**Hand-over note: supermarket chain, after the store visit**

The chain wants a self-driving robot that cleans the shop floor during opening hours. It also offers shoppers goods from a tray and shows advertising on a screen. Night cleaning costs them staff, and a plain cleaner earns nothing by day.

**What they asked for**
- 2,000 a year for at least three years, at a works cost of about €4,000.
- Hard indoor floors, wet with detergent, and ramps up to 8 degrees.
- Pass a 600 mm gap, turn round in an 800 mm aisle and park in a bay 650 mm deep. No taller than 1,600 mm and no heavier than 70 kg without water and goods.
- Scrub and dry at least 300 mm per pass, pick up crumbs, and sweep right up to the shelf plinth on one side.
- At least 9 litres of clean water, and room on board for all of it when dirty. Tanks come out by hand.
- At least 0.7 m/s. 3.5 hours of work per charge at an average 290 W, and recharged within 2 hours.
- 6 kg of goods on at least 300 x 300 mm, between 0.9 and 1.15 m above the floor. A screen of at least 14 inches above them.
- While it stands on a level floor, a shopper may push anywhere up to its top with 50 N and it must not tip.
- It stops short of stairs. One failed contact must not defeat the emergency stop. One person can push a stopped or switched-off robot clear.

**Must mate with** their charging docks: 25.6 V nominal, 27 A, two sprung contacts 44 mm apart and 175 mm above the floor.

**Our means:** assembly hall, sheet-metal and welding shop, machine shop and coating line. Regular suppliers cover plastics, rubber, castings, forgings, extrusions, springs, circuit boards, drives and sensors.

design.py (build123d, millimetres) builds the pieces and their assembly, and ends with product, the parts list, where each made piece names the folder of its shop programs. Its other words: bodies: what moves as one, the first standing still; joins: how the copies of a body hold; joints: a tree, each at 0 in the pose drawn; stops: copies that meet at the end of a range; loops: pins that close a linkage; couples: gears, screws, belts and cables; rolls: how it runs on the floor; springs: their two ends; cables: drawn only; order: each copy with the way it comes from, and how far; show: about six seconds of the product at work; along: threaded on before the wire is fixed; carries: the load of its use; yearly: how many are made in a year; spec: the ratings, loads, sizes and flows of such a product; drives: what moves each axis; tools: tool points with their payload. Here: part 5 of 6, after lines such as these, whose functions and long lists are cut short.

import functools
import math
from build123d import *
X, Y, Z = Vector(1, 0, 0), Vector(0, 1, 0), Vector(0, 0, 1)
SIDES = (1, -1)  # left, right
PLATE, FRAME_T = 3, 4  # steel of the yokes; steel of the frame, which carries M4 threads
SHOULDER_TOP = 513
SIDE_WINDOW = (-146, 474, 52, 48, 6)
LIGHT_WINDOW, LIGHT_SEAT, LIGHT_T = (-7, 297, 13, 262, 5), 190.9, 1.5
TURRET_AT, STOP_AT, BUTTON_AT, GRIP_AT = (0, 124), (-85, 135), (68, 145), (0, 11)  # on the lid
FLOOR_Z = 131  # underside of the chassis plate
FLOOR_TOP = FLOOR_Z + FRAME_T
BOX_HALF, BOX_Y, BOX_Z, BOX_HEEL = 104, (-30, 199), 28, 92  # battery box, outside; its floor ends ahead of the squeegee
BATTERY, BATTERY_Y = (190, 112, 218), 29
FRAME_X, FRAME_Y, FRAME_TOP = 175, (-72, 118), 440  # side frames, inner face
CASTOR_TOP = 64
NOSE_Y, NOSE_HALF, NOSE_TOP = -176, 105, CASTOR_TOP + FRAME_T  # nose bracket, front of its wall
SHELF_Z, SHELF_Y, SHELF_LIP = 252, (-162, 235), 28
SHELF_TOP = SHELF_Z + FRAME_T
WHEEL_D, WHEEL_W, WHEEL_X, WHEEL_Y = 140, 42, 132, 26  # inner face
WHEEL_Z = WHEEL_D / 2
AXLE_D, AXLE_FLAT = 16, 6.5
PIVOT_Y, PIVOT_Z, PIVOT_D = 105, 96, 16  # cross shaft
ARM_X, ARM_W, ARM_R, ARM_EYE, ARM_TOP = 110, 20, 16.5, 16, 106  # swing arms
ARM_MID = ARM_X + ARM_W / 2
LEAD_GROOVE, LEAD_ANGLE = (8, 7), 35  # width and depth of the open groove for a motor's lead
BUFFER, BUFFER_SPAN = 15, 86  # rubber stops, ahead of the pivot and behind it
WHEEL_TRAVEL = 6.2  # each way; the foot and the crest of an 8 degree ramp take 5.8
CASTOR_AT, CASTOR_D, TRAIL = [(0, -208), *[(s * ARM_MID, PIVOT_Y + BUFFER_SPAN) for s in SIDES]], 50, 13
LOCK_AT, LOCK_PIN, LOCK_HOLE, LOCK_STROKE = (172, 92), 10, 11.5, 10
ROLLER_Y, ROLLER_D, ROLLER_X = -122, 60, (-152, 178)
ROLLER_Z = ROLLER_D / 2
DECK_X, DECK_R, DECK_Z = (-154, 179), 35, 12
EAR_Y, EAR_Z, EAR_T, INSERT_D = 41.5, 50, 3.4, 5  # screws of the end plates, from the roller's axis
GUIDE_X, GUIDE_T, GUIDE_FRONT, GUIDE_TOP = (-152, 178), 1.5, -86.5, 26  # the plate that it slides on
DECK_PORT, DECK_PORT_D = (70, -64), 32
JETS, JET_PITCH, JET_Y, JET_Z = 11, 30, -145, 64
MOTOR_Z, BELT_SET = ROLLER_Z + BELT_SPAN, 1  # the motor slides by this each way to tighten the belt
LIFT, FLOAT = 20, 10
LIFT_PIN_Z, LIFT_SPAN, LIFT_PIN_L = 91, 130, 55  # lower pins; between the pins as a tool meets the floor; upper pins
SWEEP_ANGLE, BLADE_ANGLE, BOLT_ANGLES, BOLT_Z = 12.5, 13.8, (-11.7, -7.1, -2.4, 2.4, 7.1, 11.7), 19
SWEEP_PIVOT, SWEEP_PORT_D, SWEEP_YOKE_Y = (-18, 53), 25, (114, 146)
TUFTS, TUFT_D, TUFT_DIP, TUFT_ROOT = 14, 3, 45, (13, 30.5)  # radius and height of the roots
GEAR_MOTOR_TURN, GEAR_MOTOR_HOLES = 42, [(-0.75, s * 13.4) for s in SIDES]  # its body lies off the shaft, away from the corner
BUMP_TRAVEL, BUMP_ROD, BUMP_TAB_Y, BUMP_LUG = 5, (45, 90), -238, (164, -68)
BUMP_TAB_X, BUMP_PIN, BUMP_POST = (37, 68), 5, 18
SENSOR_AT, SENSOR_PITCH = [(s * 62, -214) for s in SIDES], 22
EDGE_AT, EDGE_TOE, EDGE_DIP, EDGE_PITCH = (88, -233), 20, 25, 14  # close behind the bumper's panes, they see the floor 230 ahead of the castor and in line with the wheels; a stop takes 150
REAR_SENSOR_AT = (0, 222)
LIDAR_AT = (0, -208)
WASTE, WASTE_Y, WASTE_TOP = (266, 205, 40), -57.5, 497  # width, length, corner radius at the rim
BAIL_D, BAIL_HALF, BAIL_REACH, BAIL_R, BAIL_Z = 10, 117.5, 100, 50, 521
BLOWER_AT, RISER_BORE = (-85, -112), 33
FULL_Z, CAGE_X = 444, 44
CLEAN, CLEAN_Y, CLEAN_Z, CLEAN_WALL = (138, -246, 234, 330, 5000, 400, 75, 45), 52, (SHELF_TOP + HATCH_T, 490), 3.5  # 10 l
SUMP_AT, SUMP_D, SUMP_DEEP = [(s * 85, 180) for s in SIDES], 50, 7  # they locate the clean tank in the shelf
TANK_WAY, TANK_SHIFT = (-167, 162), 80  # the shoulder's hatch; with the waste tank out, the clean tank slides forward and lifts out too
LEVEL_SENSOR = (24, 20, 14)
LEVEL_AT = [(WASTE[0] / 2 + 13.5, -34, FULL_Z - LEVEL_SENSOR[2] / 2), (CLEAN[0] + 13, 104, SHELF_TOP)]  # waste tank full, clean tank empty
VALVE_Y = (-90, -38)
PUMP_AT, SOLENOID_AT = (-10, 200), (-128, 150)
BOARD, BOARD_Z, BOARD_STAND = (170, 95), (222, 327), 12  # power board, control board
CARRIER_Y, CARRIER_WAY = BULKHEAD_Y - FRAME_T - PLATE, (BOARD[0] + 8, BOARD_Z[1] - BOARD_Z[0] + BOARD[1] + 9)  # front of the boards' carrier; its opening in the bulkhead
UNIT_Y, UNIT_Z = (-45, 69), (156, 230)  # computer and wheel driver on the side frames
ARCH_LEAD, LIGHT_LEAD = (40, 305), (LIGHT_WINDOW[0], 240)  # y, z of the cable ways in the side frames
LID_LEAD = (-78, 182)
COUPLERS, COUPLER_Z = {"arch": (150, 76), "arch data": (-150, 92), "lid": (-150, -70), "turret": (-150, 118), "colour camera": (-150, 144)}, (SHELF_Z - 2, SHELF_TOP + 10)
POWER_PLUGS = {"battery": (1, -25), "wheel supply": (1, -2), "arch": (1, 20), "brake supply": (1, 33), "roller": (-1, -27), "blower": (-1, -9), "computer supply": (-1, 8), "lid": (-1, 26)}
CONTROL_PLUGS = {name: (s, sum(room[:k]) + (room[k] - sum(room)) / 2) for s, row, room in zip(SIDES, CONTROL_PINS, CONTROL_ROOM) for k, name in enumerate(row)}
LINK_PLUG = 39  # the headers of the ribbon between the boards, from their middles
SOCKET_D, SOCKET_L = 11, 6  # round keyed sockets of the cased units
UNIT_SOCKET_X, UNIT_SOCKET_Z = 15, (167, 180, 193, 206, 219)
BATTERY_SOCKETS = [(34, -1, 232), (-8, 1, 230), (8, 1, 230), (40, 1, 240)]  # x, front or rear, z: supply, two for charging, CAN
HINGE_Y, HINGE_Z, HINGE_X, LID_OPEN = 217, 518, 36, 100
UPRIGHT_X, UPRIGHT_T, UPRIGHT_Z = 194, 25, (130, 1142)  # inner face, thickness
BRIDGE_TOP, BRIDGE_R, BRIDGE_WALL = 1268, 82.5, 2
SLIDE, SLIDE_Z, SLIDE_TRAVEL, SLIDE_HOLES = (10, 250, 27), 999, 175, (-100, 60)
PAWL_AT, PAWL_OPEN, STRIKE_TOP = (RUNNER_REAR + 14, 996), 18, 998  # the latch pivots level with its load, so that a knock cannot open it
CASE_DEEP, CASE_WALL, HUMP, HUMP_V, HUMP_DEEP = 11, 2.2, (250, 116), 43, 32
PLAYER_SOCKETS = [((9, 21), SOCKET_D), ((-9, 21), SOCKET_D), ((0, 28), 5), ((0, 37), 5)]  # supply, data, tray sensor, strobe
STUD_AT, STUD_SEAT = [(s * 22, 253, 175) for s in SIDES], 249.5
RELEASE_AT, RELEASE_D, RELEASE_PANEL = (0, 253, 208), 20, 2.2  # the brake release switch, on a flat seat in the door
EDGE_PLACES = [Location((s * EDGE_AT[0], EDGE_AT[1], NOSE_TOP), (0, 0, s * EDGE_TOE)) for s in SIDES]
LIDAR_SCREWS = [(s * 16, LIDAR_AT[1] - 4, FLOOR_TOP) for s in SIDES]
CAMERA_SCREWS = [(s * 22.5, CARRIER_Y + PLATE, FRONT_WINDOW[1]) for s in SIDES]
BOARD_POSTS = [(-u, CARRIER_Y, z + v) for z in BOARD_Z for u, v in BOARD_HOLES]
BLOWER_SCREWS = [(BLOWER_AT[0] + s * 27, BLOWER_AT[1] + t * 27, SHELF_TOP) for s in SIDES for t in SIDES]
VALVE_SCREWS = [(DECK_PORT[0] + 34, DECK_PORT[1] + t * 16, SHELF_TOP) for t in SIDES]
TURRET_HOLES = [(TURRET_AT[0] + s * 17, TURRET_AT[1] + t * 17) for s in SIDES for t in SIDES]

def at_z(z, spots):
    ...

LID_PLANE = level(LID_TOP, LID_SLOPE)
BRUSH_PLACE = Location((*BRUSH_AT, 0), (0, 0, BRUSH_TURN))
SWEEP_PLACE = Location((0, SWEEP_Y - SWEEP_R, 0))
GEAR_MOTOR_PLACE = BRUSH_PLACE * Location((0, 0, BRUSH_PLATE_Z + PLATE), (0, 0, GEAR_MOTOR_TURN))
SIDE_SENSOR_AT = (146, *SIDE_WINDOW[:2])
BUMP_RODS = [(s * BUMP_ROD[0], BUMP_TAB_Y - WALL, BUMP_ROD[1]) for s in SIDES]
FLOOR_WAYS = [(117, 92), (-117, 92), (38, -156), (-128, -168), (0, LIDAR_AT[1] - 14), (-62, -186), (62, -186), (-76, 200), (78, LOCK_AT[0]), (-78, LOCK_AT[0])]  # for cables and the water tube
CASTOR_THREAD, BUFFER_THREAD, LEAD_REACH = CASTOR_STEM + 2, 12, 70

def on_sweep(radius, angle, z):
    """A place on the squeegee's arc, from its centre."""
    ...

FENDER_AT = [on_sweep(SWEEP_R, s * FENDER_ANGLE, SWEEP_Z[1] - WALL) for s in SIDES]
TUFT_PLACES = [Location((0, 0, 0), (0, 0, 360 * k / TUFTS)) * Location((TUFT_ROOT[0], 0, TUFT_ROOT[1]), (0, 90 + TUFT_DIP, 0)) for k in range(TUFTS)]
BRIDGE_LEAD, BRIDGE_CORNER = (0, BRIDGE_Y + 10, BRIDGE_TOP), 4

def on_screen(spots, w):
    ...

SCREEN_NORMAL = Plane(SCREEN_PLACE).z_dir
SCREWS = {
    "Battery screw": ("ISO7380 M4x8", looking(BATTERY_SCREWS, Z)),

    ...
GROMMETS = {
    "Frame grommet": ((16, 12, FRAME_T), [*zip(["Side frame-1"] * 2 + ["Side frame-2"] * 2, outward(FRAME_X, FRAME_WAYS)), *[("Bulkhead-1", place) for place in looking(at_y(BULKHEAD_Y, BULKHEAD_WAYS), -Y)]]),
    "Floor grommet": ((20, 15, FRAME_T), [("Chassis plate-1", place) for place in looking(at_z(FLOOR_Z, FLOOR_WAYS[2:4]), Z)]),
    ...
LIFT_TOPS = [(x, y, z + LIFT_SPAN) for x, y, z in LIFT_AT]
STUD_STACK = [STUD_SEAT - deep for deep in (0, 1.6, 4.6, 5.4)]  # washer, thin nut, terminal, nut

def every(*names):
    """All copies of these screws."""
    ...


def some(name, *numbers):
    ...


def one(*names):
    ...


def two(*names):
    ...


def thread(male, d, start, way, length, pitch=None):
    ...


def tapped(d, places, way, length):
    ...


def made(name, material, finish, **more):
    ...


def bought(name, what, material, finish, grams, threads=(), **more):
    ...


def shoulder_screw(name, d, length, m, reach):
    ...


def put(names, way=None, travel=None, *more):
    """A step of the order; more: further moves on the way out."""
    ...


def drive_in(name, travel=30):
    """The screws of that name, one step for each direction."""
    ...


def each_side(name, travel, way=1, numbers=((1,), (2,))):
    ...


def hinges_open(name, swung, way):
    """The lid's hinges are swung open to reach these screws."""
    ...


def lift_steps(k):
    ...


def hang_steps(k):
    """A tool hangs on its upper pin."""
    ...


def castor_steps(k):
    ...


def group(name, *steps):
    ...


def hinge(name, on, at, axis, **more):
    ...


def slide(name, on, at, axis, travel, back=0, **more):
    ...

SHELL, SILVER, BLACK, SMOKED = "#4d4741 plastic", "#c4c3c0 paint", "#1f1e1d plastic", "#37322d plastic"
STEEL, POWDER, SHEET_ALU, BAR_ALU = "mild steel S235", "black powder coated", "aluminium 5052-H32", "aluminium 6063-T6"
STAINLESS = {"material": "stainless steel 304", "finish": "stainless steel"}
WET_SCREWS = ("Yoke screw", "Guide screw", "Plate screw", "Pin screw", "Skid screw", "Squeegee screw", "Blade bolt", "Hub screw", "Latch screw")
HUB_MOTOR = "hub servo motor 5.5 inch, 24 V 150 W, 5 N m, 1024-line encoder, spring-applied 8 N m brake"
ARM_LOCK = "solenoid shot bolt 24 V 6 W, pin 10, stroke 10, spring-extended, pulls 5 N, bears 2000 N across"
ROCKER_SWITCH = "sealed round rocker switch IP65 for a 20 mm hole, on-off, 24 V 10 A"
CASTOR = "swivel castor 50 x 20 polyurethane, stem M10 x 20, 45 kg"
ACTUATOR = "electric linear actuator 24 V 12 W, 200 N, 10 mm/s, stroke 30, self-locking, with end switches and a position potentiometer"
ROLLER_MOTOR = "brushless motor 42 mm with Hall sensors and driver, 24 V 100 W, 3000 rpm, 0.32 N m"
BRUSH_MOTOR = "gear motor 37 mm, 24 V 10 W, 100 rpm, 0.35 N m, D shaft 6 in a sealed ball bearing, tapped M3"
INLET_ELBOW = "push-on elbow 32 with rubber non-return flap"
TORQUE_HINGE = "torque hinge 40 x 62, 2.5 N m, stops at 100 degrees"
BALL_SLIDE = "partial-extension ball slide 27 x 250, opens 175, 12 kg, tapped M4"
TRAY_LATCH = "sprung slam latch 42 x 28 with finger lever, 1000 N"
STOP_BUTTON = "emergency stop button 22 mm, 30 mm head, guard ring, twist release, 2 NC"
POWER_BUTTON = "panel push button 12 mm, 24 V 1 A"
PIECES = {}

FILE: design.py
for entry in [
    *[made(name, STEEL, POWDER) for name in ("Chassis plate", "Battery box", "Side frame", "Bulkhead", "Rear post", "Hinge bracket", "Nose bracket", "Lift post", "Tank shelf", "Shoulder bracket",
                                             "Drive plate", "End plate", "Deck yoke", "Squeegee yoke", "Lift lug", "Squeegee lug", "Hose spigot", "Motor plate", "Tray runner")],
    *[made(name, "PC-ABS", SHELL) for name in ("Front shell", "Shoulder", "Lid", "Bumper", "Front skirt", "Rear guard")],
    *[made(name, "PC-ABS", SILVER) for name in ("Left flank", "Right flank", "Rear door", "Lid grip", "Turret pedestal")],
    *[made(name, "PC", SMOKED) for name in ("Left side pane", "Right side pane", "Left bumper pane", "Right bumper pane")],  # clear to infrared
    made("Front pane", "PC", "#37322d tinted clear plastic"),
    made("Lidar window", "PC", "#121110 plastic"), made("Camera cowl", "PC-ABS", "#0e0e0d plastic"), made("Lid panel", "acrylic", "#5a554f plastic"), made("Light lens", "acrylic", "#16130c plastic"),
    made("Tray", "ABS", SHELL), made("Screen case", "ABS", SHELL),
    *[made(name, "PA6-GF30", BLACK) for name in ("Deck housing", "Belt cover", "Squeegee body", "Brush hub")],
    made("Debris tray", "ABS", BLACK), made("Waste tank", "PP-GF30", "grey plastic"), made("Tank lid", "PA6-GF30", "grey plastic"), made("Clean tank", "HDPE", "white plastic"),
    made("Tank bail", BAR_ALU, "aluminium"), made("Lid latch", "stainless spring steel 301", "stainless steel", flexible=True),
    made("Tank gasket", "foam", "black rubber"),  # closed-cell EPDM
    *[made(name, "acetal (POM)", "white plastic") for name in ("Drive plug", "Idle plug")], *[made(name, "acetal (POM)", BLACK) for name in ("Corner roller", "Left skid", "Right skid")],
    *[made(name, "rubber NR", "black rubber") for name in ("Front blade", "Rear blade")],
    *[made(name, "stainless steel 304", "stainless steel") for name in ("Front clamp strip", "Rear clamp strip", "Wet duct", "Tray guide")],
    *[made(name, "stainless steel 303", "stainless steel") for name in ("Cross shaft", "Roller dog", "Roller pin")],
    made("Float spring", "spring steel", "zinc steel"), made("Bumper spring", "stainless steel 304", "stainless steel"),
    made("Charge stud", "brass C360", "nickel", threads=[thread(True, 6, (0, 0, -16), Z, 13)]),
    made("Swing arm", "aluminium 6061-T6", "aluminium"), *[made(name, SHEET_ALU, "aluminium") for name in ("Splash hood", "Board carrier", "Battery cover")],
    *[made(name, SHEET_ALU, SILVER) for name in ("Left upright", "Right upright", "Screen bracket")],
    *[made(name, STEEL, SILVER) for name in ("Upright cover", "Crossbar", "Crossbar plate", "Tray arm")],
    *[made(name, BAR_ALU, SILVER) for name in ("Bridge", "Foot block", "Upright block", "Bridge spigot")], made("Roller core", BAR_ALU, "aluminium"),
    made("Power board", "FR4", "green"), made("Control board", "FR4", "green"),
    bought("Hub motor stator", HUB_MOTOR, "steel", "steel", 1850), bought("Hub motor rotor", HUB_MOTOR, "aluminium", BLACK, 1100), bought("Tyre", HUB_MOTOR, "rubber", "#3a3a38 rubber", 300),
    bought("Castor stem", CASTOR, "steel", "zinc steel", 55, [thread(True, 10, (0, 0, CASTOR_TOP), Z, 20)]), bought("Castor fork", CASTOR, "steel", "blackened steel", 60), bought("Castor wheel", CASTOR, "PA6", "#3a3a38 plastic", 45),
    bought("Lift actuator", ACTUATOR, "aluminium", BLACK, 190), bought("Lift actuator rod", ACTUATOR, "stainless steel 304", "stainless steel", 45, tapped(5, [(-5, 0, 0)], X, 10)),
    bought("Roller motor", ROLLER_MOTOR, "steel", "blackened steel", 755, tapped(3, [(s * 12.5, 0, 0) for s in SIDES], Z, 6)), bought("Roller motor shaft", ROLLER_MOTOR, "steel", "steel", 4.5),
    bought("Brush motor", BRUSH_MOTOR, "steel", "blackened steel", 158, tapped(3, at_z(0, GEAR_MOTOR_HOLES), Z, 3.5)), bought("Brush motor shaft", BRUSH_MOTOR, "steel", "steel", 5, tapped(3, [(0, 0, -21)], Z, 8)),
    bought("Arm lock", ARM_LOCK, "steel", "zinc steel", 170), bought("Arm lock pin", ARM_LOCK, "stainless steel 420", "stainless steel", 35),
    bought("Release switch", ROCKER_SWITCH, "PA6", BLACK, 4.1), bought("Release rocker", ROCKER_SWITCH, "PC", BLACK, 1.6),
    bought("Motor pulley", "timing pulley HTD 3M, 12 teeth, flanged, D bore 5, with set screw", "aluminium", "aluminium", 3), bought("Roller pulley", "timing pulley HTD 3M, 36 teeth, D bore 8", "aluminium", "aluminium", 28),
    bought("Belt", "timing belt HTD 3M, 9 wide, endless, 195 long", "rubber", "black rubber", 5, flexible=True),
    *[bought(f"Drive bearing {ring}", "flanged ball bearing F608-2RS, stainless", "stainless steel 420", "stainless steel", grams) for ring, grams in (("outer", 10), ("inner", 3))],
    *[{f"Idle bearing {ring}": {"bought": "BEARING 608", **STAINLESS}} for ring in ("outer", "inner")],  # sealed, 2RS
    bought("Roller bristles", "brush sleeve 60 x 330, six chevron rows of nylon bristles", "PA6", "#2c2c2c plastic", 190),
    bought("Tuft", "nylon bristle tuft 3 x 70", "PA6", "#8a8880 plastic", 0.3),
    bought("Roller latch", "flat wing screw M4 x 8, yellow", "PA6", "#d9b420 plastic", 3, [thread(True, 4, (0, 0, 0), -Z, 8)]),
    bought("Tray lip", f"self-adhesive EPDM strip 20 x 1.5, {GUIDE_X[1] - GUIDE_X[0]} long", "rubber EPDM", "black rubber", 12),
    bought("Spray bar", f"spray bar with {JETS} barbed jets at {JET_PITCH} mm, for tube 6 x 4", "acetal (POM)", BLACK, 20),
    *[bought(name, f"flanged polymer bush {size}", "acetal (POM)", "#d8cfa0 plastic", grams) for name, size, grams in
      (("Arm bush", "16 x 18 x 9", 1), ("Yoke bush", "16 x 18 x 4", 0.6), ("Squeegee bush", "6 x 8 x 4", 0.2))],
    shoulder_screw("Bumper rod", BUMP_PIN, NOSE_Y - BUMP_RODS[0][1], 4, 5), shoulder_screw("Bumper guide screw", 6, 5, 5, 6),
    shoulder_screw("Upper lift pin", 6, LIFT_PIN_L, 5, 8), shoulder_screw("Lower lift pin", 6, 4, 5, 6), shoulder_screw("Squeegee pivot", 6, 5, 5, 6), shoulder_screw("Corner roller pin", 6, 12, 5, 10),
    bought("Bumper post", f"hexagon standoff {BUMP_POST} long, M4 male, M5 female", "steel", "blackened steel", 6, [thread(True, 4, (0, 0, 0), -Z, 5), thread(False, 5, (0, 0, BUMP_POST), -Z, 12)]),
    bought("Buffer", f"rubber buffer {BUFFER} x {BUFFER} with stud M4 x 10", "rubber", "black rubber", 5, [thread(True, 4, (0, 0, 0), -Z, BUFFER_THREAD - 2)]),
    bought("Spring anchor", "spring anchor post M4 with a cross hole", "steel", "zinc steel", 2, [thread(True, 4, (0, 0, 0), -Z, FRAME_T + 1)]),
    bought("Lift pin spacer", "flanged spacer sleeve 6.1 x 7.5 x 5", "PA6", "white plastic", 0.3),
    bought("Castor nut", "hexagon weld nut DIN 929 M10", STEEL, POWDER, 10, tapped(10, [(0, 0, 0)], Z, 8)),
    bought("Pot magnet", "neodymium pot magnet 25 x 7 with counterbore, nickel plated, 120 N", "steel", "nickel", 22),
    bought("Port seal", "self-adhesive EPDM foam ring 20 x 25 x 4", "foam", "black rubber", 0.2), bought("Battery pad", "self-adhesive EPDM foam pad 20 x 100 x 10", "foam", "black rubber", 3),
    bought("Coupler", "sealed panel coupler M16 x 1.5, keyed socket at each end, 8 poles, 24 V 4 A", "brass", "nickel", 14, [thread(True, 16, (0, 0, 0), -Z, SHELF_TOP - COUPLER_Z[0], 1.5)]),
    bought("Stud washer", "large washer ISO7093 M6, 18 x 1.6", "steel", "zinc steel", 2.8),
    bought("Ring terminal", "crimp ring terminal M6 for 6 mm2", "copper", "tin", 3),
    bought("Hanger spacer", "spacer sleeve 4.3 x 8 x 18", "aluminium", "aluminium", 2),
    bought("Duct clip", "pipe clip 25 with M4 foot", "PA6", BLACK, 6, tapped(4, [(0, 0, -FRAME_T)], -Z, 10)),
    bought("Bail pin", "headed pin 6 x 12 with a groove for a clip", "stainless steel 303", "stainless steel", 3.5),
    bought("Battery", "LiFePO4 battery pack 25.6 V 40 Ah with handle, sealed sockets, protection circuit, fuse, thermistor, CAN gauge and a charge port that is dead off the dock", "aluminium", "#27313d paint", 9000),
    bought("Navigation computer", "fanless computer 24 V 25 W with inertial unit, Wi-Fi and 4G", "aluminium", BLACK, 600),
    bought("Wheel driver", "dual hub servo driver 24 V, 2 x 15 A, CAN, with brake outputs that drop when its supply is cut, and a release input that feeds them from a second supply and blocks the motors", "aluminium", BLACK, 380),
    bought("Blower", "brushless wet-and-dry blower with driver, 24 V 200 W", "aluminium", "grey plastic", 950, tapped(4, [(x - BLOWER_AT[0], y - BLOWER_AT[1], 0) for x, y, z in BLOWER_SCREWS], -Z, 8)),
    bought("Silencer", "push-on exhaust silencer 42 x 82 for a 32 mm outlet, foam lined", "PP", BLACK, 35),
    bought("Diverter valve", "motorised three-way air valve 32 mm, 24 V 3 W", "PP", "grey plastic", 260, tapped(4, [(x - DECK_PORT[0], y - DECK_PORT[1], 0) for x, y, z in VALVE_SCREWS], -Z, 8)),
    bought("Water pump", "diaphragm pump 24 V 12 W, 1 l/min", "PP", BLACK, 280), bought("Water valve", "solenoid valve 24 V 4 W, normally closed", "acetal (POM)", "white plastic", 90),
    bought("Strainer", "snap-in suction lance with mesh strainer and elbow, for tube 6 x 4", "PP", "white plastic", 25), bought("Filler cap", "vented plug cap 44 with grip", "HDPE", "blue plastic", 18),
    bought("Air filter", "air filter cage 42 x 56 with hood and float shut-off", "PP", "white plastic", 45), bought("Inlet elbow", INLET_ELBOW, "PP", "grey plastic", 25), bought("Inlet flap", INLET_ELBOW, "rubber EPDM", "black rubber", 1.5),
    bought("Dust bag", "non-woven dust bag 7 l with collar", "fabric", "white", 45),
    bought("Turret lidar", "3D lidar 60 x 50, 12 V 7 W", "aluminium", "#23221f paint", 260, tapped(3, [(x - TURRET_AT[0], y - TURRET_AT[1], 0) for x, y in TURRET_HOLES], Z, 8)),
    bought("Front lidar", "2D lidar 52 x 36, 12 V 2 W", "PC", BLACK, 110, tapped(3, [(x, y - LIDAR_AT[1], 0) for x, y, z in LIDAR_SCREWS], -Z, 7)),
    bought("Depth camera", "depth camera 90 x 25 x 24, USB 5 V 2 W", "aluminium", "#161616 paint", 75, tapped(3, [(x, 0, 0) for x, y, z in CAMERA_SCREWS], Z, 6)),
    bought("Colour camera", "colour camera module with lamp, USB 5 V 1 W", "PC", "#b9b6b0 plastic", 10), bought("Top camera", "slim depth camera module, USB 5 V 2 W", "aluminium", BLACK, 16),
    bought("Side sensor", "time-of-flight range sensor 12 mm, 5 V", "PC", BLACK, 3), bought("Drop sensor", "infrared drop sensor 5 V", "PC", BLACK, 7),
    bought("Bump sensor", "optical proximity sensor 5 V", "PC", BLACK, 7, tapped(3, [(s * SENSOR_PITCH / 2, 0, 0) for s in SIDES], Z, 12)),
    bought("Edge sensor", "time-of-flight floor sensor 5 V, 1 m, set 25 degrees down", "PC", BLACK, 10, tapped(3, [(s * EDGE_PITCH / 2, 0, 0) for s in SIDES], Z, 8)),
    bought("Level sensor", "self-adhesive capacitive level sensor 5 V, reads through a tank's wall", "ABS", BLACK, 8), bought("Tray sensor", "self-adhesive optical proximity sensor 12 V", "PC", BLACK, 9),
    bought("LED strip", "self-adhesive LED strip 250 x 5, 5 V 2 W", "PC", "white plastic", 4),
    bought("Stop button body", STOP_BUTTON, "PA6", "#d8d2cc plastic", 22, [thread(True, 22, (0, 0, 0), -Z, 16, 1)]), bought("Stop button head", STOP_BUTTON, "PA6", "#c4160a plastic", 6),
    bought("Stop button nut", STOP_BUTTON, "PA6", "grey plastic", 2, [thread(False, 22, (0, 0, 0), Z, 4, 1)]),
    bought("Power button", POWER_BUTTON, "aluminium", BLACK, 7, [thread(True, 12, (0, 0, 0), -Z, 20, 0.75)]), bought("Power button nut", POWER_BUTTON, "brass", "nickel", 2, [thread(False, 12, (0, 0, 0), Z, 3, 0.75)]),
    bought("Hinge fixed leaf", TORQUE_HINGE, "zinc", POWDER, 35), bought("Hinge moving leaf", TORQUE_HINGE, "zinc", POWDER, 30),
    bought("Slide fixed rail", BALL_SLIDE, "steel", "zinc steel", 74, tapped(4, [(0, y, 0) for y in SLIDE_HOLES], X, 3)),
    bought("Slide moving rail", BALL_SLIDE, "steel", "zinc steel", 56, tapped(4, [(5, y, 0) for y in SLIDE_HOLES], X, 5)),
    bought("Tray latch body", TRAY_LATCH, "zinc", POWDER, 55), bought("Tray latch pawl", TRAY_LATCH, "zinc", POWDER, 25),
    bought("Display", "15.6 inch touch display with bonded cover glass, 12 V 12 W", "glass", "#4c443b plastic", 850),
    bought("Media computer", "media player with audio amplifier, 12 V 12 W", "aluminium", "aluminium", 110), bought("Speaker", "speaker 50 mm, 4 ohm 3 W", "steel", BLACK, 45),
    bought("Strobe", "LED strobe 12 V 2 W", "PC", "orange plastic", 25),
    *[{name: {"bought": size}} for name, size in (("Stud thin nut", "ISO4035 M6"), ("Stud nut", "ISO4032 M6"), ("Lift pin nut", "ISO7040 M5"),
                                                  ("Shaft clip", "DIN6799 12"), ("Board standoff", f"STANDOFF M3x{BOARD_STAND}"), ("Port O-ring", "ORING 28x3"))],
    *[{name: {"bought": size, **STAINLESS}} for name, size in (("Blade nut", "ISO10511 M4"), ("Corner roller nut", "ISO7040 M5"), ("Pivot jam nut", "ISO4035 M5"), ("Pulley clip", "DIN6799 6"), ("Bail clip", "DIN6799 4"), ("Cross pin", "ISO2338 3x28"))],
    bought("Deck insert", "flanged knurled brass insert M4 x 4.4", "brass", "brass", 0.5, tapped(4, [(0, 0, -1)], Z, EAR_T + 1)),
    bought("Screen insert", "flanged brass heat-set insert M4 x 10", "brass", "brass", 0.8, tapped(4, [(0, 0, -1)], Z, 10.2)),
    bought("Display tape", "double-sided acrylic foam tape 25 x 3, 200 long", "foam", "grey rubber", 4),
    *[bought(name, "push-in rubber grommet {} x {}, {} mm panel".format(*sizes), "rubber", "black rubber", round(sizes[0] * (sizes[2] + 4) / 100, 1), flexible=True) for name, (sizes, spots) in GROMMETS.items()],
    *[{name: {"bought": size, **(STAINLESS if name in WET_SCREWS else {})}} for name, (size, places) in SCREWS.items()],
]:
    PIECES.update(entry)

SIDE_NAMES, TOOLS = ("left", "right"), ("deck", "squeegee")
BODIES = {
    "frame": one("Chassis plate"),
    **{f"{side} arm": some("Swing arm", k) + some("Hub motor stator", k) + some("Castor stem", k + 1) + [f"{name}-{n}" for name in ("Arm bush", "Axle screw", "Buffer") for n in (2 * k - 1, 2 * k)]
       for k, side in enumerate(SIDE_NAMES, 1)},
    **{f"{side} wheel": some("Hub motor rotor", k) + some("Tyre", k) for k, side in enumerate(SIDE_NAMES, 1)},
    **{f"{side} lock": some("Arm lock pin", k) for k, side in enumerate(SIDE_NAMES, 1)},
    **{f"castor {k}": some("Castor fork", k) for k in (1, 2, 3)},
    **{f"castor wheel {k}": some("Castor wheel", k) for k in (1, 2, 3)},
    "deck": one("Deck housing", "Debris tray", "Tray guide", "Drive plate", "End plate", "Belt cover", "Deck yoke", "Lift lug", "Spray bar", "Roller latch", "Roller motor", "Belt", "Drive bearing outer", "Idle bearing inner", "Roller pin", "Tray lip", "Left skid", "Right skid")
    + two("Yoke bush") + some("Deck insert", 1, 2, 3) + every("Yoke screw", "Guide screw", "Plate screw", "Pin screw", "Motor screw", "Belt cover screw", "Skid screw"),
    "roller": one("Roller pulley", "Pulley clip", "Drive bearing inner", "Roller dog", "Drive plug", "Roller core", "Roller bristles", "Idle plug", "Idle bearing outer") + two("Cross pin"),
    "roller motor": one("Roller motor shaft", "Motor pulley"),
    "squeegee": one("Squeegee body", "Front blade", "Rear blade", "Front clamp strip", "Rear clamp strip", "Squeegee yoke", "Squeegee lug", "Hose spigot", "Port seal") + some("Blade nut", *range(1, len(BOLT_ANGLES) + 1))
    + two("Squeegee bush", "Pot magnet", "Corner roller pin", "Corner roller nut") + every("Squeegee screw", "Blade bolt"),
    **{f"{side} corner roller": some("Corner roller", k) for k, side in enumerate(SIDE_NAMES, 1)},
    **{f"{tool} float": some("Lift actuator", k) + some("Upper lift pin", k) + some("Lift pin nut", k) + some("Lift pin spacer", *range(4 * k - 3, 4 * k + 1)) for k, tool in enumerate(TOOLS, 1)},
    **{f"{tool} lift": some("Lift actuator rod", k) + some("Lower lift pin", k) for k, tool in enumerate(TOOLS, 1)},
    "side brush": one("Brush motor shaft", "Brush hub", "Hub screw") + some("Tuft", *range(1, TUFTS + 1)),
    "bumper": one("Bumper", "Left bumper pane", "Right bumper pane"),
    "lid": one("Lid", "Lid panel", "Lid grip", "Turret pedestal", "Turret lidar", "Stop button body", "Stop button head", "Stop button nut", "Power button", "Power button nut", "Colour camera")
    + two("Hinge moving leaf") + every("Lid screw", "Turret screw"),
    "tank bail": one("Tank bail"),
    "tray": one("Tray", "Tray runner") + two("Slide moving rail") + every("Runner screw", "Tray screw"),
    "tray latch": one("Tray latch pawl"),
}

STANDOFFS = some("Board standoff", *range(1, len(BOARD_POSTS) + 1))
JOINS = [
    *[[copy, "Chassis plate-1", "weld"] for copy in one("Battery box", "Bulkhead", "Rear post", "Nose bracket") + two("Side frame") + some("Lift post", 1, 2, 3, 4)],  # MIG fillets
    *[[*one(a, b), "weld"] for a, b in (("Castor nut", "Nose bracket"), ("Lift lug", "Deck yoke"), ("Squeegee lug", "Squeegee yoke"), ("Hose spigot", "Squeegee yoke"))],
    *[[copy, f"{side} upright-1", "weld"] for k, side in enumerate(("Left", "Right")) for copy in some("Foot block", 2 * k + 1, 2 * k + 2) + some("Upright block", 3 * k + 1, 3 * k + 2, 3 * k + 3)],  # TIG
    *[[copy, "Bridge-1", "weld"] for copy in two("Bridge spigot") + one("Screen bracket")],
    *[[copy, "Crossbar-1", "weld"] for copy in two("Crossbar plate") + one("Tray arm")],
    *[[f"{a}-1", f"{b}-1", "glue"] for a, b in (("Front pane", "Front shell"), ("Lidar window", "Front shell"), ("Left side pane", "Shoulder"), ("Right side pane", "Shoulder"), ("Camera cowl", "Shoulder"), ("Left bumper pane", "Bumper"),
                                               ("Right bumper pane", "Bumper"), ("Lid panel", "Lid"), ("Lid grip", "Lid panel"), ("Colour camera", "Lid"), ("Roller bristles", "Roller core"),
                                               ("Media computer", "Screen case"), ("Speaker", "Screen case"), ("Top camera", "Screen case"),
                                               ("Tray lip", "Tray guide"), ("Tank gasket", "Tank lid"), ("Port seal", "Squeegee body"),
                                               ("Level sensor", "Shoulder bracket"), ("Tray sensor", "Upright cover"))],
    ["Level sensor-2", "Tank shelf-1", "glue"], *[[copy, "Battery cover-1", "glue"] for copy in two("Battery pad")],
    *[[copy, "Squeegee yoke-1", "magnet"] for copy in two("Pot magnet")],
    *[join for k, side in enumerate(("Left", "Right"), 1) for join in
      ([f"Light lens-{k}", f"{side} flank-1", "glue"], [f"LED strip-{k}", f"Light lens-{k}", "glue"], [f"Side sensor-{k}", f"{side} side pane-1", "glue"],
       [f"Display tape-{k}", "Screen case-1", "glue"], ["Display-1", f"Display tape-{k}", "glue"],
       [f"Arm bush-{2 * k - 1}", f"Swing arm-{k}", "press"], [f"Arm bush-{2 * k}", f"Swing arm-{k}", "press"],
       [f"Yoke bush-{k}", "Deck yoke-1", "press"], [f"Squeegee bush-{k}", "Squeegee yoke-1", "press"])],
    *[[copy, "Brush hub-1", "glue"] for copy in some("Tuft", *range(1, TUFTS + 1))],
    *[[copy, "Board carrier-1", "press"] for copy in STANDOFFS],  # clinched
    *[[copy, host, "press"] for inserts, host in ((some("Screen insert", 1, 2, 3, 4), "Screen case-1"), (some("Deck insert", 1, 2, 3), "Deck housing-1")) for copy in inserts],  # knurled and melted in
    *[[copy, "Cross shaft-1", "snap"] for copy in two("Shaft clip")], *[[copy, "Roller core-1", "press"] for copy in two("Cross pin")],
    *[[*one(a, b), "press"] for a, b in (("Drive bearing outer", "Drive plate"), ("Drive bearing inner", "Roller dog"), ("Idle bearing outer", "Idle plug"))],  # each is also shut in along its axis
    [*one("Motor pulley", "Roller motor shaft"), "press"],  # it slides on the flat, and its own set screw holds it
    [*one("Spray bar", "Deck housing"), "press"],  # barbs on the jets grip
    [*one("Wet duct", "Diverter valve"), "press"],  # a lip seal in the valve's socket grips
    [*one("Silencer", "Blower"), "press"],
    *[[copy, "Waste tank-1", "press"] for copy in one("Air filter", "Inlet elbow")],  # pushed by hand onto the risers' tapers, under the lid
    [*one("Dust bag", "Inlet elbow"), "press"],  # its rubber collar stretches; for scrubbing the bag is taken out
    ["Release switch-1", "Rear door-1", "snap"], ["Pulley clip-1", "Roller dog-1", "snap"], ["Debris tray-1", "Deck housing-1", "snap"], ["Filler cap-1", "Clean tank-1", "snap"], ["Strainer-1", "Clean tank-1", "snap"],
    *[[f"{name}-{k}", host, "snap"] for name, (sizes, spots) in GROMMETS.items() for k, (host, place) in enumerate(spots, 1)],
    ["Waste tank-1", "Tank shelf-1", "rests"], ["Clean tank-1", "Battery cover-1", "rests"], ["Battery-1", "Battery box-1", "rests"], ["Duct clip-1", "Wet duct-1", "clamp"],
    *[join for k in (1, 2) for join in ([f"Lid latch-{k}", "Waste tank-1", "snap"], [f"Bail clip-{k}", f"Bail pin-{k}", "snap"])],
]

JOINTS = [
    *[joint for s, side in zip(SIDES, SIDE_NAMES) for joint in (hinge(f"{side} arm", "frame", (s * ARM_MID, PIVOT_Y, PIVOT_Z), -X, range=[-WHEEL_TRAVEL, WHEEL_TRAVEL], holds_by="load", after={f"{side} lock": LOCK_STROKE}),
                                                                slide(f"{side} lock", "frame", (s * BOX_HALF, *LOCK_AT), -X * s, LOCK_STROKE),
                                                                hinge(f"{side} wheel", f"{side} arm", (s * (WHEEL_X + WHEEL_W / 2), WHEEL_Y, WHEEL_Z), X))],
    *[joint for k, ((x, y), on) in enumerate(zip(CASTOR_AT, ("frame", "left arm", "right arm")), 1) for joint in
      (hinge(f"castor {k}", on, (x, y, CASTOR_TOP - 6), Z), hinge(f"castor wheel {k}", f"castor {k}", (x, y + TRAIL, CASTOR_D / 2), X))],
    hinge("deck", "frame", (0, PIVOT_Y, PIVOT_Z), -X), hinge("squeegee", "frame", (0, *SWEEP_PIVOT), X),
    hinge("roller", "deck", (0, ROLLER_Y, ROLLER_Z), X), hinge("roller motor", "deck", (DECK_X[0], ROLLER_Y, MOTOR_Z), X),
    *[joint for tool, top in zip(TOOLS, LIFT_TOPS) for joint in
      (slide(f"{tool} float", "frame", top, Z, 2 * FLOAT, type="turn-slide", about=list(X)), slide(f"{tool} lift", f"{tool} float", Vector(top) - Z * 90, Z, LIFT, FLOAT, after={f"{tool} float.slide": 0}))],
    *[hinge(f"{side} corner roller", "squeegee", (SWEEP_PLACE * Location(p - Z * 6)).position, Z) for side, p in zip(SIDE_NAMES, FENDER_AT)],
    hinge("side brush", "frame", GEAR_MOTOR_PLACE.position, Z),
    slide("bumper", "frame", (0, BUMP_TAB_Y, BUMP_ROD[1]), Y, BUMP_TRAVEL),
    hinge("lid", "frame", (0, HINGE_Y, HINGE_Z), -X, range=[0, LID_OPEN], holds_by=one("Hinge fixed leaf", "Hinge moving leaf")),  # 5 N m of friction against 2.5 of weight: 36 N at the grip
    hinge("tank bail", "frame", (0, WASTE_Y, BAIL_Z), -Y, range=[0, 180], holds_by="hand", after={"lid": LID_OPEN}),
    hinge("tray latch", "frame", (0, *PAWL_AT), -X, range=[0, PAWL_OPEN], holds_by="hand"),  # its own spring shuts it
    slide("tray", "frame", (0, 0, SLIDE_Z), -Y, SLIDE_TRAVEL, holds_by=one("Tray latch pawl", "Tray runner"), after={"tray latch": PAWL_OPEN}),  # a collision at full speed pulls 490 N
]

ORDER = [
    put("Chassis plate-1"),
    group("nose", put("Nose bracket-1"), put("Castor nut-1", Z, 10)), put("@nose", -Z, 30), put("Battery box-1", -Z, 30),
    put(two("Side frame") + some("Lift post", 1, 2, 3, 4) + one("Bulkhead", "Rear post"), Z, 30),
    *each_side("Frame grommet", 10, 1, ((1, 2), (3, 4))), put(some("Frame grommet", 5, 6), -Y, 10), put(two("Floor grommet", "Wheel grommet", "Nose grommet") + some("Sensor grommet", 1, 2, 3, 4, 5), Z, 10),
    *castor_steps(1), put(some("Spring anchor", 1, 2, 3, 4), Z, 20),
    put("Front lidar-1", -Y, 80), *drive_in("Lidar screw"),
    put(two("Bump sensor", "Edge sensor"), -Y, 50), put(some("Drop sensor", 1, 2, 3), -Z, 30), *drive_in("Sensor screw"), *drive_in("Edge sensor screw"), *drive_in("Rear sensor screw"),
    put(two("Bumper post"), -Z, 30), put(two("Bumper guide screw"), -Z, 30),

    group("deck",
          put("Deck yoke-1"), put("Lift lug-1", Z, 20), *each_side("Yoke bush", 10, -1),
          group("housing", put("Deck housing-1"), put(some("Deck insert", 1, 2), X, 10), put("Deck insert-3", -X, 10), put("Spray bar-1", Z, 30)),
          put("@housing", -Z, 50), *drive_in("Yoke screw"), *lift_steps(1),
          group("tray guide", put("Tray guide-1"), put("Tray lip-1", -Y, 10)), put("@tray guide", -Z, 30), *drive_in("Guide screw"),
          group("roller drive", put("Drive plate-1"), put(one("Drive bearing outer", "Drive bearing inner"), X, 20), put("Roller dog-1", X, 30), put(one("Roller motor", "Roller motor shaft"), X, 30),
                *drive_in("Motor screw"), put(one("Roller pulley", "Motor pulley"), -X, 20), put("Pulley clip-1", Y, 15), {"put": ["Belt-1"], "in_place": "wound"}, put("Belt cover-1", -X, 30), *drive_in("Belt cover screw"),
                put("Right skid-1", -X, 15), drive_in("Skid screw")[1]),
          put("@roller drive", -X, 110), *drive_in("Plate screw")),
    put("@deck", -Z, 260), *hang_steps(1), put("Cross shaft-1", X, 290),
    group("squeegee yoke", put("Squeegee yoke-1"), put(one("Squeegee lug", "Hose spigot"), Z, 20), *each_side("Squeegee bush", 10, -1), *lift_steps(2)),
    put("@squeegee yoke", -Z, 210), *hang_steps(2), *each_side("Squeegee pivot", 20), *each_side("Pivot jam nut", 10, -1),
    *[step for k, (side, way) in enumerate(zip(SIDE_NAMES, (X, -X)), 1) for step in (
        group(f"{side} wheel", put(f"Swing arm-{k}"), put(f"Arm bush-{2 * k - 1}", -way, 15), put(f"Arm bush-{2 * k}", way, 15), put(some("Buffer", 2 * k - 1, 2 * k), Z, 15), *castor_steps(k + 1),
              put([f"{name}-{k}" for name in ("Hub motor stator", "Hub motor rotor", "Tyre")], way, 30), put(some("Axle screw", 2 * k - 1, 2 * k), -Z, 20)),
        {**put(f"@{side} wheel", way, 90), "turn": {"at": [0, PIVOT_Y, PIVOT_Z], "axis": list(-X), "angle": -WHEEL_TRAVEL}})],
    put(two("Shaft clip"), Y, 25),
    *[put([f"Arm lock-{k}", f"Arm lock pin-{k}"], -X * s, 22) for k, s in enumerate(SIDES, 1)], *drive_in("Lock screw", 12),
    group("blades", put("Squeegee body-1"), put("Front blade-1", -Y, 40), put("Front clamp strip-1", -Y, 40), put("Rear blade-1", Y, 40), put("Rear clamp strip-1", Y, 40), *drive_in("Blade bolt", 50),
          *[put(f"Blade nut-{k}", -on_sweep(1, angle, 0), 15) for k, angle in enumerate(BOLT_ANGLES, 1)], put(two("Pot magnet") + one("Port seal"), Z, 15), *drive_in("Squeegee screw"),
          put(two("Corner roller"), -Z, 30), put(two("Corner roller pin"), -Z, 30), put(two("Corner roller nut"), Z, 15)),
    group("side brush drive", put("Motor plate-1"), put(one("Brush motor", "Brush motor shaft"), Z, 30), *drive_in("Gear motor screw"), put(two("Hanger spacer"), Z, 20)),
    put("@side brush drive", -Z, 110), *drive_in("Hanger screw"),
    put("Front skirt-1", -Z, 40), *drive_in("Skirt screw"),
    put(two("Bumper spring"), -Y, 80), put("Bumper-1", -Y, 240), put(two("Bumper rod"), -Y, 110), put(one("Left bumper pane", "Right bumper pane"), -Y, 30),
    group("side brush", put("Brush hub-1"), *[put(f"Tuft-{k}", Plane(BRUSH_PLACE * place).z_dir, 10) for k, place in enumerate(TUFT_PLACES, 1)]), put("@side brush", -Z, 20), *drive_in("Hub screw"),
    put("Rear guard-1", Y, 220), *drive_in("Guard screw"), put("@blades", -Z, 40),
    put("Splash hood-1", Y, 1, X * 260), *drive_in("Hood screw", 12),
    put(one("Navigation computer", "Wheel driver", "Water pump", "Water valve"), Z, 320), *drive_in("Unit screw", 12), *drive_in("Pump screw"),
    group("shelf", put("Tank shelf-1"), put(one("Blower", "Diverter valve"), -Z, 30), put("Silencer-1", -Z, 20), group("duct", put("Wet duct-1"), put("Duct clip-1", -Y, 100)), put("@duct", Y, 30),
          *drive_in("Blower screw"), put(two("Port O-ring") + some("Coupler", *range(1, len(COUPLERS) + 1)) + ["Level sensor-2"], Z, 20)),
    put("@shelf", Z, 360), *drive_in("Shelf screw"),
    group("boards", put("Board carrier-1"), put(STANDOFFS, -Y, 20), put("Depth camera-1", -Y, 30), *drive_in("Camera screw"), put(one("Power board", "Control board"), Y, 20), *drive_in("Board screw")),
    put("@boards", -Y, 60), *drive_in("Carrier screw"),
    group("front shell", put("Front shell-1"), put("Front pane-1", -Y, 20), put("Lidar window-1", Y, 220)), put("@front shell", -Y, 220), *drive_in("Shell screw"),
    *each_side("Shoulder bracket", 20, -1), *drive_in("Bracket screw"), put("Level sensor-1", -Z, 20),
    *[step for k, side in enumerate(("Left", "Right"), 1) for step in (
        group(f"{side} flank", put(f"{side} flank-1"), put(f"Light lens-{k}", X * SIDES[k - 1], 10), put(f"LED strip-{k}", -X * SIDES[k - 1], 10)), put(f"@{side} flank", X * SIDES[k - 1], 150))],
    *drive_in("Flank screw"),
    *[step for k, side in enumerate(("Left", "Right")) for step in (
        group(f"{side} upright", put(f"{side} upright-1"), put(some("Foot block", 2 * k + 1, 2 * k + 2) + some("Upright block", 3 * k + 1, 3 * k + 2, 3 * k + 3), -X * SIDES[k], 40),
              put(f"Upright cover-{k + 1}", -X * SIDES[k], 30), put(f"Cover grommet-{k + 1}", -X * SIDES[k], 10),
              put(some("Cover screw", 2 * k + 1, 2 * k + 2), -X * SIDES[k], 20)), put(f"@{side} upright", X * SIDES[k], 60))],
    *drive_in("Foot bolt"),
    put("Hinge bracket-1", Z, 50), *drive_in("Post screw"),
    group("door", put("Rear door-1"), put(one("Release switch", "Release rocker"), Y, 30), put(two("Charge stud"), Y, 25), *[put(two(name), -Y, 20) for name in ("Stud washer", "Stud thin nut", "Ring terminal", "Stud nut")]), put("@door", Y, 40), *drive_in("Door screw"),
    group("shoulder", put("Shoulder-1"), put("Camera cowl-1", -Y, 60), put("Depth camera-2", -Y, 70), *drive_in("Cowl screw"),
          *[step for k, side in enumerate(("Left", "Right"), 1) for step in (put(f"{side} side pane-1", X * SIDES[k - 1], 40), put(f"Side sensor-{k}", -X * SIDES[k - 1], 20))]),
    put("@shoulder", Z, 120), *drive_in("Shoulder screw", 70),
    put("Battery-1", Z, 490), group("battery cover", put("Battery cover-1"), put(two("Battery pad"), -Z, 10)), put("@battery cover", Z, 30, -Y * 55, Z * 250), *drive_in("Battery screw"),
    group("clean tank", put("Clean tank-1"), put("Strainer-1", Z, 240), put("Filler cap-1", Z, 20)), put("@clean tank", Z, SUMP_DEEP + 0.5, -Y * TANK_SHIFT, Z * 270),
    group("waste tank", put("Waste tank-1"), put("Air filter-1", Z, 80), group("bag", put(one("Inlet elbow", "Inlet flap")), put("Dust bag-1", -X, 30)), put("@bag", Z, 250),
          group("tank lid", put("Tank lid-1"), put("Tank gasket-1", -Z, 15), put(two("Lid latch"), Z, 40), *drive_in("Latch screw")), put("@tank lid", Z, 60),
          put("Tank bail-1", Z, 25), *[put(f"Bail pin-{k}", -Y * s, 14) for k, s in enumerate(SIDES, 1)], put(two("Bail clip"), Z, 12)),
    put("@waste tank", Z, 280),
    group("lid", put("Lid-1"), put("Colour camera-1", Y, 15), put("Lid panel-1", Z, 15), put(one("Lid grip", "Turret pedestal", "Power button"), LID_PLANE.z_dir, 40), put("Turret lidar-1", LID_PLANE.z_dir, 20),
          *drive_in("Turret screw"), put(one("Stop button body", "Stop button head"), LID_PLANE.z_dir, 50), put(one("Stop button nut", "Power button nut"), -LID_PLANE.z_dir, 40),
          *[put([f"Hinge fixed leaf-{k}", f"Hinge moving leaf-{k}"], -Z, 20) for k in (1, 2)], hinges_open("Lid screw", two("Hinge fixed leaf"), -Z)),
    put("@lid", Z, 40), hinges_open("Hinge screw", BODIES["lid"], Z),
    group("tray arm", put("Crossbar-1"), *each_side("Crossbar plate", 10), put("Tray arm-1", Z, 10),
          *[put([f"Slide fixed rail-{k}", f"Slide moving rail-{k}"], -X * s, 20) for k, s in enumerate(SIDES, 1)], *drive_in("Rail screw"), put("Tray runner-1", -Y, 20, Z * 40), *drive_in("Runner screw"),
          put(one("Tray latch body", "Tray latch pawl"), Z, 30), *drive_in("Catch screw")),
    put("@tray arm", -Y, 120), *drive_in("Crossbar screw"), put("Tray-1", Z, 30, -Y * 120), *drive_in("Tray screw"), put("Tray sensor-1", Z, 80),
    group("bridge", put("Bridge-1"), put(two("Bridge spigot"), -Z, 40), put("Screen bracket-1", Z, 20), put("Bridge grommet-1", Z, 10)), put("@bridge", Z, 70), *drive_in("Bridge screw"),
    group("screen", put("Screen case-1"), put(some("Screen insert", 1, 2, 3, 4), SCREEN_NORMAL, 40), put(one("Media computer", "Speaker", "Top camera") + two("Display tape"), SCREEN_NORMAL, 40), put("Display-1", SCREEN_NORMAL, 15)),
    put("@screen", SCREEN_NORMAL, 40), *drive_in("Screen screw"), put("Strobe-1", -SCREEN_NORMAL, 12), *drive_in("Strobe screw"),
    group("roller", put("Roller core-1"), put("Drive plug-1", -X, 30), put("Idle plug-1", X, 30), put(two("Cross pin"), Z, 35), put(one("Idle bearing outer", "Idle bearing inner"), X, 20), put("Roller bristles-1", X, 340)),
    put("@roller", X, 380),
    group("end plate", put("End plate-1"), put("Roller pin-1", -X, 20), *drive_in("Pin screw"), put("Left skid-1", X, 15), drive_in("Skid screw")[0]), put("@end plate", X, 45), put("Roller latch-1", X, 20),
    put("Debris tray-1", X, 370),
]


def cable(d, *runs, finish="black rubber"):
    """A run is a body and the corners of the way on it; from one run to the next the cable hangs in a free loop."""
    through = []
    for body, *corners in runs:
        points = [Vector(p) for p in corners]
        ways = [(b - a).normalized() for a, b in zip(points, points[1:])]
        marks = [(points[0], ways[0])]
        for p, a, b in zip(points[1:], ways, ways[1:]):
            reach = 3.2 * d * math.tan(math.radians(a.get_angle(b)) / 2)
            marks += [(p - a * reach, a), (p + b * reach, b)]
        marks.append((points[-1], ways[-1]))
        through += [[body, list(p), list(way)] for k, (p, way) in enumerate(marks) if not k or (p - marks[k - 1][0]).length > 1]
    return {"d": d, "finish": finish, "through": through}


def plug(name, lane):
    """From a board's plug sideways to the lane in which its cable turns."""
    (s, z), middle = (POWER_PLUGS[name], BOARD_Z[0]) if name in POWER_PLUGS else (CONTROL_PLUGS[name], BOARD_Z[1])
    return [(s * x, PLUG_Y, middle + z) for x in (BOARD[0] / 2, lane)]


def unit_socket(s, end, k, ahead_of):
    """Into a socket at the front (0) or rear (1) of the wheel driver (1) or the computer (-1)."""
    return [(s * (FRAME_X - UNIT_SOCKET_X), UNIT_Y[end] + SIDES[end] * deep, UNIT_SOCKET_Z[k]) for deep in (-ahead_of, SOCKET_L)]


def battery_socket(k, out):
    x, s, z = BATTERY_SOCKETS[k]
    return [(x, BATTERY_Y + s * (BATTERY[1] / 2 + way), z) for way in (-SOCKET_L, out)]


def coupler(name, z):
    """From height z into the nearer socket of a coupler."""
    return at_z(z, [COUPLERS[name]]) + at_z(COUPLER_Z[0] + SOCKET_L if z < SHELF_Z else COUPLER_Z[1] - SOCKET_L, [COUPLERS[name]])


def over_the_bridge(s, y, k):
    """From an upright's top through the bridge and its grommet into a socket of the media computer."""
    x, low, top = s * (UPRIGHT_X + UPRIGHT_T / 2), BRIDGE_TOP - UPRIGHT_T / 2 - BRIDGE_R, BRIDGE_TOP - UPRIGHT_T / 2
    corner = [(x - s * BRIDGE_R * (1 - math.cos(math.radians(a))), y, low + BRIDGE_R * math.sin(math.radians(a))) for a in (0, 30, 60, 90)]
    (u, v), d = PLAYER_SOCKETS[k]
    way, z = ((u / 3, BRIDGE_LEAD[1]), top - 5) if u else ((0, BRIDGE_LEAD[1] + 4), top + 5)
    return [(x, y, 1100), *corner, (s * 70, way[1], z), (*way, z), (*way, 1280), *on_screen([(u, v)], -52), *on_screen([(u, v)], SOCKET_L + CASE_WALL - HUMP_DEEP)]


def up_the_arch(s, name, k):
    """From a coupler through the flank, and up in an upright ahead of its blocks."""
    x, (y, z) = s * (UPRIGHT_X + UPRIGHT_T / 2), ARCH_LEAD
    return [*coupler(name, z)[::-1], (COUPLERS[name][0], y, z), (x + s * 2, y, z), (x, 57, 430), (x, 66, 970), *over_the_bridge(s, 72, k)]


def to_the_lid(k, y):
    """Round the hatch in a loop that pays out as the lid opens, and through the slot in the shoulder; three cables lie side by side."""
    way, z = (LID_LEAD[0] + 8 * (k - 1), LID_LEAD[1] + 5.5 * (k - 1)), 500
    return [(-145 - 5 * k, y, z - 40), (-145 - 5 * k, y, z), (-139 - 4 * k, 159 + 5 * k, z), (*way, z), (*way, SHOULDER_TOP + 1)]


def wheel_lead(s, side, *onward):
    """From the axle along the groove in the arm, and in a free bend up through its grommet."""
    groove = [(s * (ARM_X + ARM_W - 3), WHEEL_Y + r * math.cos(math.radians(LEAD_ANGLE)), WHEEL_Z + r * math.sin(math.radians(LEAD_ANGLE))) for r in (AXLE_D / 2 + 2, LEAD_REACH - 12)]
    way = FLOOR_WAYS[SIDES.index(s)]
    return cable(8, (f"{side} arm", *groove), ("frame", (*way, FLOOR_Z - 2), (*way, FLOOR_TOP + 14), *onward))


def lock_lead(k, high, *across_the_robot):
    """From a lock's coil up through its grommet to the wheel driver."""
    way = FLOOR_WAYS[8 + k]
    return cable(3, ("frame", (*way, LOCK_AT[1] + 13), (*way, high), *across_the_robot, (130, way[1], UNIT_SOCKET_Z[0]), *unit_socket(1, 1, 0, 41)))


def sensor_leads(s, side):
    """The three sensors at each side of the nose share a plug; so do a side's light strip and range sensor."""
    (x, y), way = (s * SENSOR_AT[0][0], SENSOR_AT[0][1]), FLOOR_WAYS[5][1]
    edge = [(EDGE_PLACES[SIDES.index(s)] * Location((0, behind, 26))).position for behind in (22, 6)]

    def down(k, dx, dy):
        return [*plug(f"{side} nose", 104 + 3 * k), (s * (104 + 3 * k), -171, 280), (s * (104 + 3 * k), -171, 147 + 3 * k), (x + s * dx, way + dy, 147 + 3 * k)]

    return [cable(2.5, ("frame", *down(0, 1.7, 1), (x + s * 1.7, way + 1, 92), (x, y + 17.6, 78), (x, y + 17.6, 57), (x, y + 8, 57))),
            cable(2.5, ("frame", *down(1, 0, -1.9), (x, way - 1.9, 112), *edge)),
            cable(2.5, ("frame", *down(2, -1.7, 1), (x - s * 1.7, way + 1, 100), (x - s * 1.7, y, 100), (x - s * 1.7, y, NOSE_TOP + 12))),
            cable(3, ("frame", *plug(f"{side} side", 128), (s * 150, -150, 340), (s * 166, -110, 270), (s * 166, -110, LIGHT_LEAD[1]), (s * 164, *LIGHT_LEAD), (s * (LIGHT_SEAT - 2.5), *LIGHT_LEAD))),
            cable(3, ("frame", *plug(f"{side} side", 124), (s * 130, -162, 420), (s * 129, SIDE_WINDOW[0], 450), (s * 129, *SIDE_WINDOW[:2]), (s * (SIDE_SENSOR_AT[0] - 6), *SIDE_WINDOW[:2])))]


def lift_lead(k, *way):
    """Into the side of an actuator's motor."""
    (x, y, z), s = LIFT_TOPS[k], SIDES[k]
    return cable(3, ("frame", *way, (x + s * 42, y - s * 24, z - 36)), (f"{TOOLS[k]} float", *[(x + s * out, y - s * 24, z - 40) for out in (18, 11.5)]))


PLUG_Y = CARRIER_Y + BOARD_STAND + 1.6 + 3.4
MOTOR_END = DECK_X[0] + 90
BRUSH_TAB = (GEAR_MOTOR_PLACE * Location((8.5, -11.25, 57))).position
LANCE_Z, PUMP_Z = CLEAN_Z[1] + 9, FLOOR_TOP + 24
TUBE, HOSE, PAIR = "clear", "grey plastic", ((1, "red plastic"), (-1, "black rubber"))
# Rails
#   Battery, 25.6 V 40 Ah, 60 A peak: to the power board's XT60. The dock's 27 A go from the two studs straight to the pack's charge port.
#   Steady rail, 25.6 V behind a 10 A fuse and a transistor, which the power button turns on and the controller holds; off, the robot draws nothing.
#     From it, behind 1 A and through the stop button: the relays' coils.
#     From it, each behind 3 A: the computer; the control board; 12 V up the left upright to the media computer, which feeds display, speaker, top camera, tray sensor and strobe.
#   Brake supply, 25.6 V behind 3 A, ahead of the transistor and the relays: to the wheel driver's release input. It draws 1.5 A, and only while the release switch is on.
#   5 V 3 A, on the control board: its 3.3 V logic, the range, drop, edge, bump and level sensors and the light strips.
#   Drive rails, 25.6 V behind two relays in series: wheel driver (30 A fuse), blower (15 A), roller motor (10 A) and the control board's drivers (5 A).
#     A third, small relay switches the precharge resistor, so no path leads round an open relay.
# Users
#   Hub motors, their encoders and brakes: wheel driver, one cable through each axle. The brakes close when its rail drops.
#   Arm locks: the wheel driver's brake outputs, on one plug. Their pins are drawn whenever the brakes are open.
#   Release switch: the wheel driver. It opens brakes and locks from the brake supply, so that a robot which is stopped or off can be pushed; the pack keeps a reserve for this.
#   Wheel driver, control board, computer and the battery's gauge share a CAN bus, on JST GH plugs at the board; the gauge gives charge, current, heat and dock contact.
#   Roller motor and blower: their own drivers, each on a three-pin plug with its speed signal.
#   Deck lift, squeegee lift, side brush, diverter, pump and water valve: one H-bridge each on the control board. A lift's plug, JST XH among JST PH, also carries its potentiometer.
#   Stop button: each of its two contacts feeds one channel of relays, so either cuts every drive and leaves the computer on. Each channel holds itself from its own contact, so it stays out until
#     the power button is pressed or the controller is told to start again; it reads both contacts, the point between the relays and the drive rail. The power button shares the stop button's cable.
#   Lidars, depth cameras and colour camera: the computer's sensor sockets, which also feed them. A data cable goes up the right upright.
# Plugs on the cables, the ties that hold them to the frame and the clips on the hoses' cuffs are left off
CABLES = [
    cable(10, ("frame", *battery_socket(0, 81), (152, -112, 197), *plug("battery", 152)[::-1])),
    *[cable(6, ("frame", *battery_socket(k, 75), (x, 195, 217), (x, STUD_STACK[2] - 3.5, 217), (x, STUD_STACK[2] - 3.5, z + 21)), finish=colour) for k, (x, y, z), colour in ((2, STUD_AT[0], "red plastic"), (1, STUD_AT[1], "black rubber"))],
    cable(3, ("frame", *battery_socket(3, 15), (160, UNIT_Y[1] + 31, BATTERY_SOCKETS[3][2]), *unit_socket(1, 1, 4, 31))),
    cable(8, ("frame", *plug("wheel supply", 152), (152, -130, 219), *unit_socket(1, 0, 4, 40))),
    cable(5, ("frame", *plug("arch", 140), (140, -150, 244), (150, -100, 233.5), *coupler("arch", 233.5))), cable(5, ("frame", *up_the_arch(1, "arch", 0))),
    cable(6, ("frame", *plug("roller", 128), (-128, -160, 160), (-110, -160, 143), (-44, -160, 143), (-44, -140, 143)), ("deck", (-42, ROLLER_Y, 114), (-42, ROLLER_Y, MOTOR_Z), (MOTOR_END, ROLLER_Y, MOTOR_Z))),
    cable(6.5, ("frame", *plug("blower", 142), (-142, BLOWER_AT[1], 180), (BLOWER_AT[0] - 31, BLOWER_AT[1], 180))),
    cable(4, ("frame", *plug("computer supply", 148), (-148, -130, 226), *unit_socket(-1, 0, 4, 40))),
    cable(4, ("frame", *plug("lid", 140), (-140, -150, 236), (-140, -92, 236), *coupler("lid", 236))),
    cable(4, ("frame", *coupler("lid", 330)[::-1], *to_the_lid(0, 96)), ("lid", (-60, 153, 526), (-36, 153, 526), (-36, 123, 526), (STOP_AT[0] + 9, STOP_AT[1], 526))),
    *[cable(1.5, ("lid", (STOP_AT[0] + s, STOP_AT[1] - 9, 528), (STOP_AT[0] + s, 95 + s, 528), (BUTTON_AT[0] - s, 95 + s, 538), (BUTTON_AT[0] - s, BUTTON_AT[1] - 6, 538)), finish=colour) for s, colour in PAIR],
    cable(1.5, ("frame", *[(0, y, z) for y, z in ((PLUG_Y + 3, BOARD_Z[0] + LINK_PLUG), (PLUG_Y + 13, BOARD_Z[0] + LINK_PLUG), (PLUG_Y + 13, BOARD_Z[1] - LINK_PLUG), (PLUG_Y + 3, BOARD_Z[1] - LINK_PLUG))]), finish="grey plastic"),
    *[lead for s, side in zip(SIDES, SIDE_NAMES) for lead in sensor_leads(s, side)],
    cable(3, ("frame", *plug("levels", 132), (150, -150, 380), *[(150, LEVEL_AT[0][1] - out, FULL_Z) for out in (40, LEVEL_SENSOR[1] / 2)])),
    cable(3, ("frame", *plug("levels", 136), (146, -150, 356), (158, -110, 290), *[(158, LEVEL_AT[1][1], z) for z in (290, SHELF_TOP + LEVEL_SENSOR[2])])),
    cable(3, ("frame", *plug("rear drop", 124), (-124, -171, 325), (-124, -171, 172), (-124, -50, 170), (-99, -24, 166), (-99, 120, 156), (-90, 180, 150), (*FLOOR_WAYS[7], 150), (*FLOOR_WAYS[7], 116),
              (-4, FLOOR_WAYS[7][1], 122), (-4, REAR_SENSOR_AT[1] - 8, 124))),
    lift_lead(0, *plug("deck lift", 100), (100, -171, 270), (100, -171, 185), (100, -146, 185)),
    cable(3, ("frame", *plug("pump", 113), (113, -171, 300), (113, -171, 158), (104, -40, 152), (104, 162, 152), (20, 162, 162), (20, PUMP_AT[1] - 19, 162))),
    cable(3, ("frame", *plug("diverter", 117), (117, -171, 310), (117, -171, 232), (117, VALVE_Y[0], 232))),
    cable(3, ("frame", *plug("wheel CAN", 121), (121, -171, 320), (121, -171, 176), *unit_socket(1, 0, 1, 50))),
    cable(3, ("frame", *plug("side brush", 100), (-100, -171, 270), (-100, -171, 170), (-110, -178, 154), (*FLOOR_WAYS[3], 150), (*FLOOR_WAYS[3], BRUSH_TAB.Z), (FLOOR_WAYS[3][0], -196, BRUSH_TAB.Z), BRUSH_TAB)),
    lift_lead(1, *plug("squeegee lift", 113), (-113, -171, 300), (-113, -171, 187), (-130, -150, 187), (-130, -50, 187), (-106, -20, 187), (-100, 80, 195), (-92, 120, 178), (-106, 146, 182)),
    cable(3, ("frame", *plug("water valve", 117), (-117, -171, 310), (-117, -171, 194), (-128, -150, 194), (-128, -50, 194), (SOLENOID_AT[0], 100, 180), (SOLENOID_AT[0], SOLENOID_AT[1] - 12, 180))),
    cable(3, ("frame", *plug("computer CAN", 121), (-121, -171, 320), (-121, -171, 206), (-140, -150, 206), *unit_socket(-1, 0, 3, 50))),
    cable(3, ("frame", *plug("brake supply", 146), (146, -171, 240), (146, -171, 206), (140, -150, 206), *unit_socket(1, 0, 3, 50))),
    cable(3, ("frame", (0, RELEASE_AT[1] - 22, RELEASE_AT[2]), (0, 186, RELEASE_AT[2]), (60, 182, UNIT_SOCKET_Z[2]), (130, 176, UNIT_SOCKET_Z[2]), *unit_socket(1, 1, 2, 41))),
    lock_lead(0, UNIT_SOCKET_Z[0]), lock_lead(1, 186, (50, LOCK_AT[0], 186)),
    wheel_lead(1, "left", *unit_socket(1, 1, 1, 51)),
    wheel_lead(-1, "right", *[(x, y, UNIT_SOCKET_Z[3]) for x, y in ((-95, 130), (-95, 176), (135, 176))], *unit_socket(1, 1, 3, 41)),
    cable(3, ("frame", (*FLOOR_WAYS[4], FLOOR_Z), (*FLOOR_WAYS[4], 190), (-104, -212, 190), (-104, -186, 190), (-138, -176, UNIT_SOCKET_Z[0]), *unit_socket(-1, 0, 0, 50))),
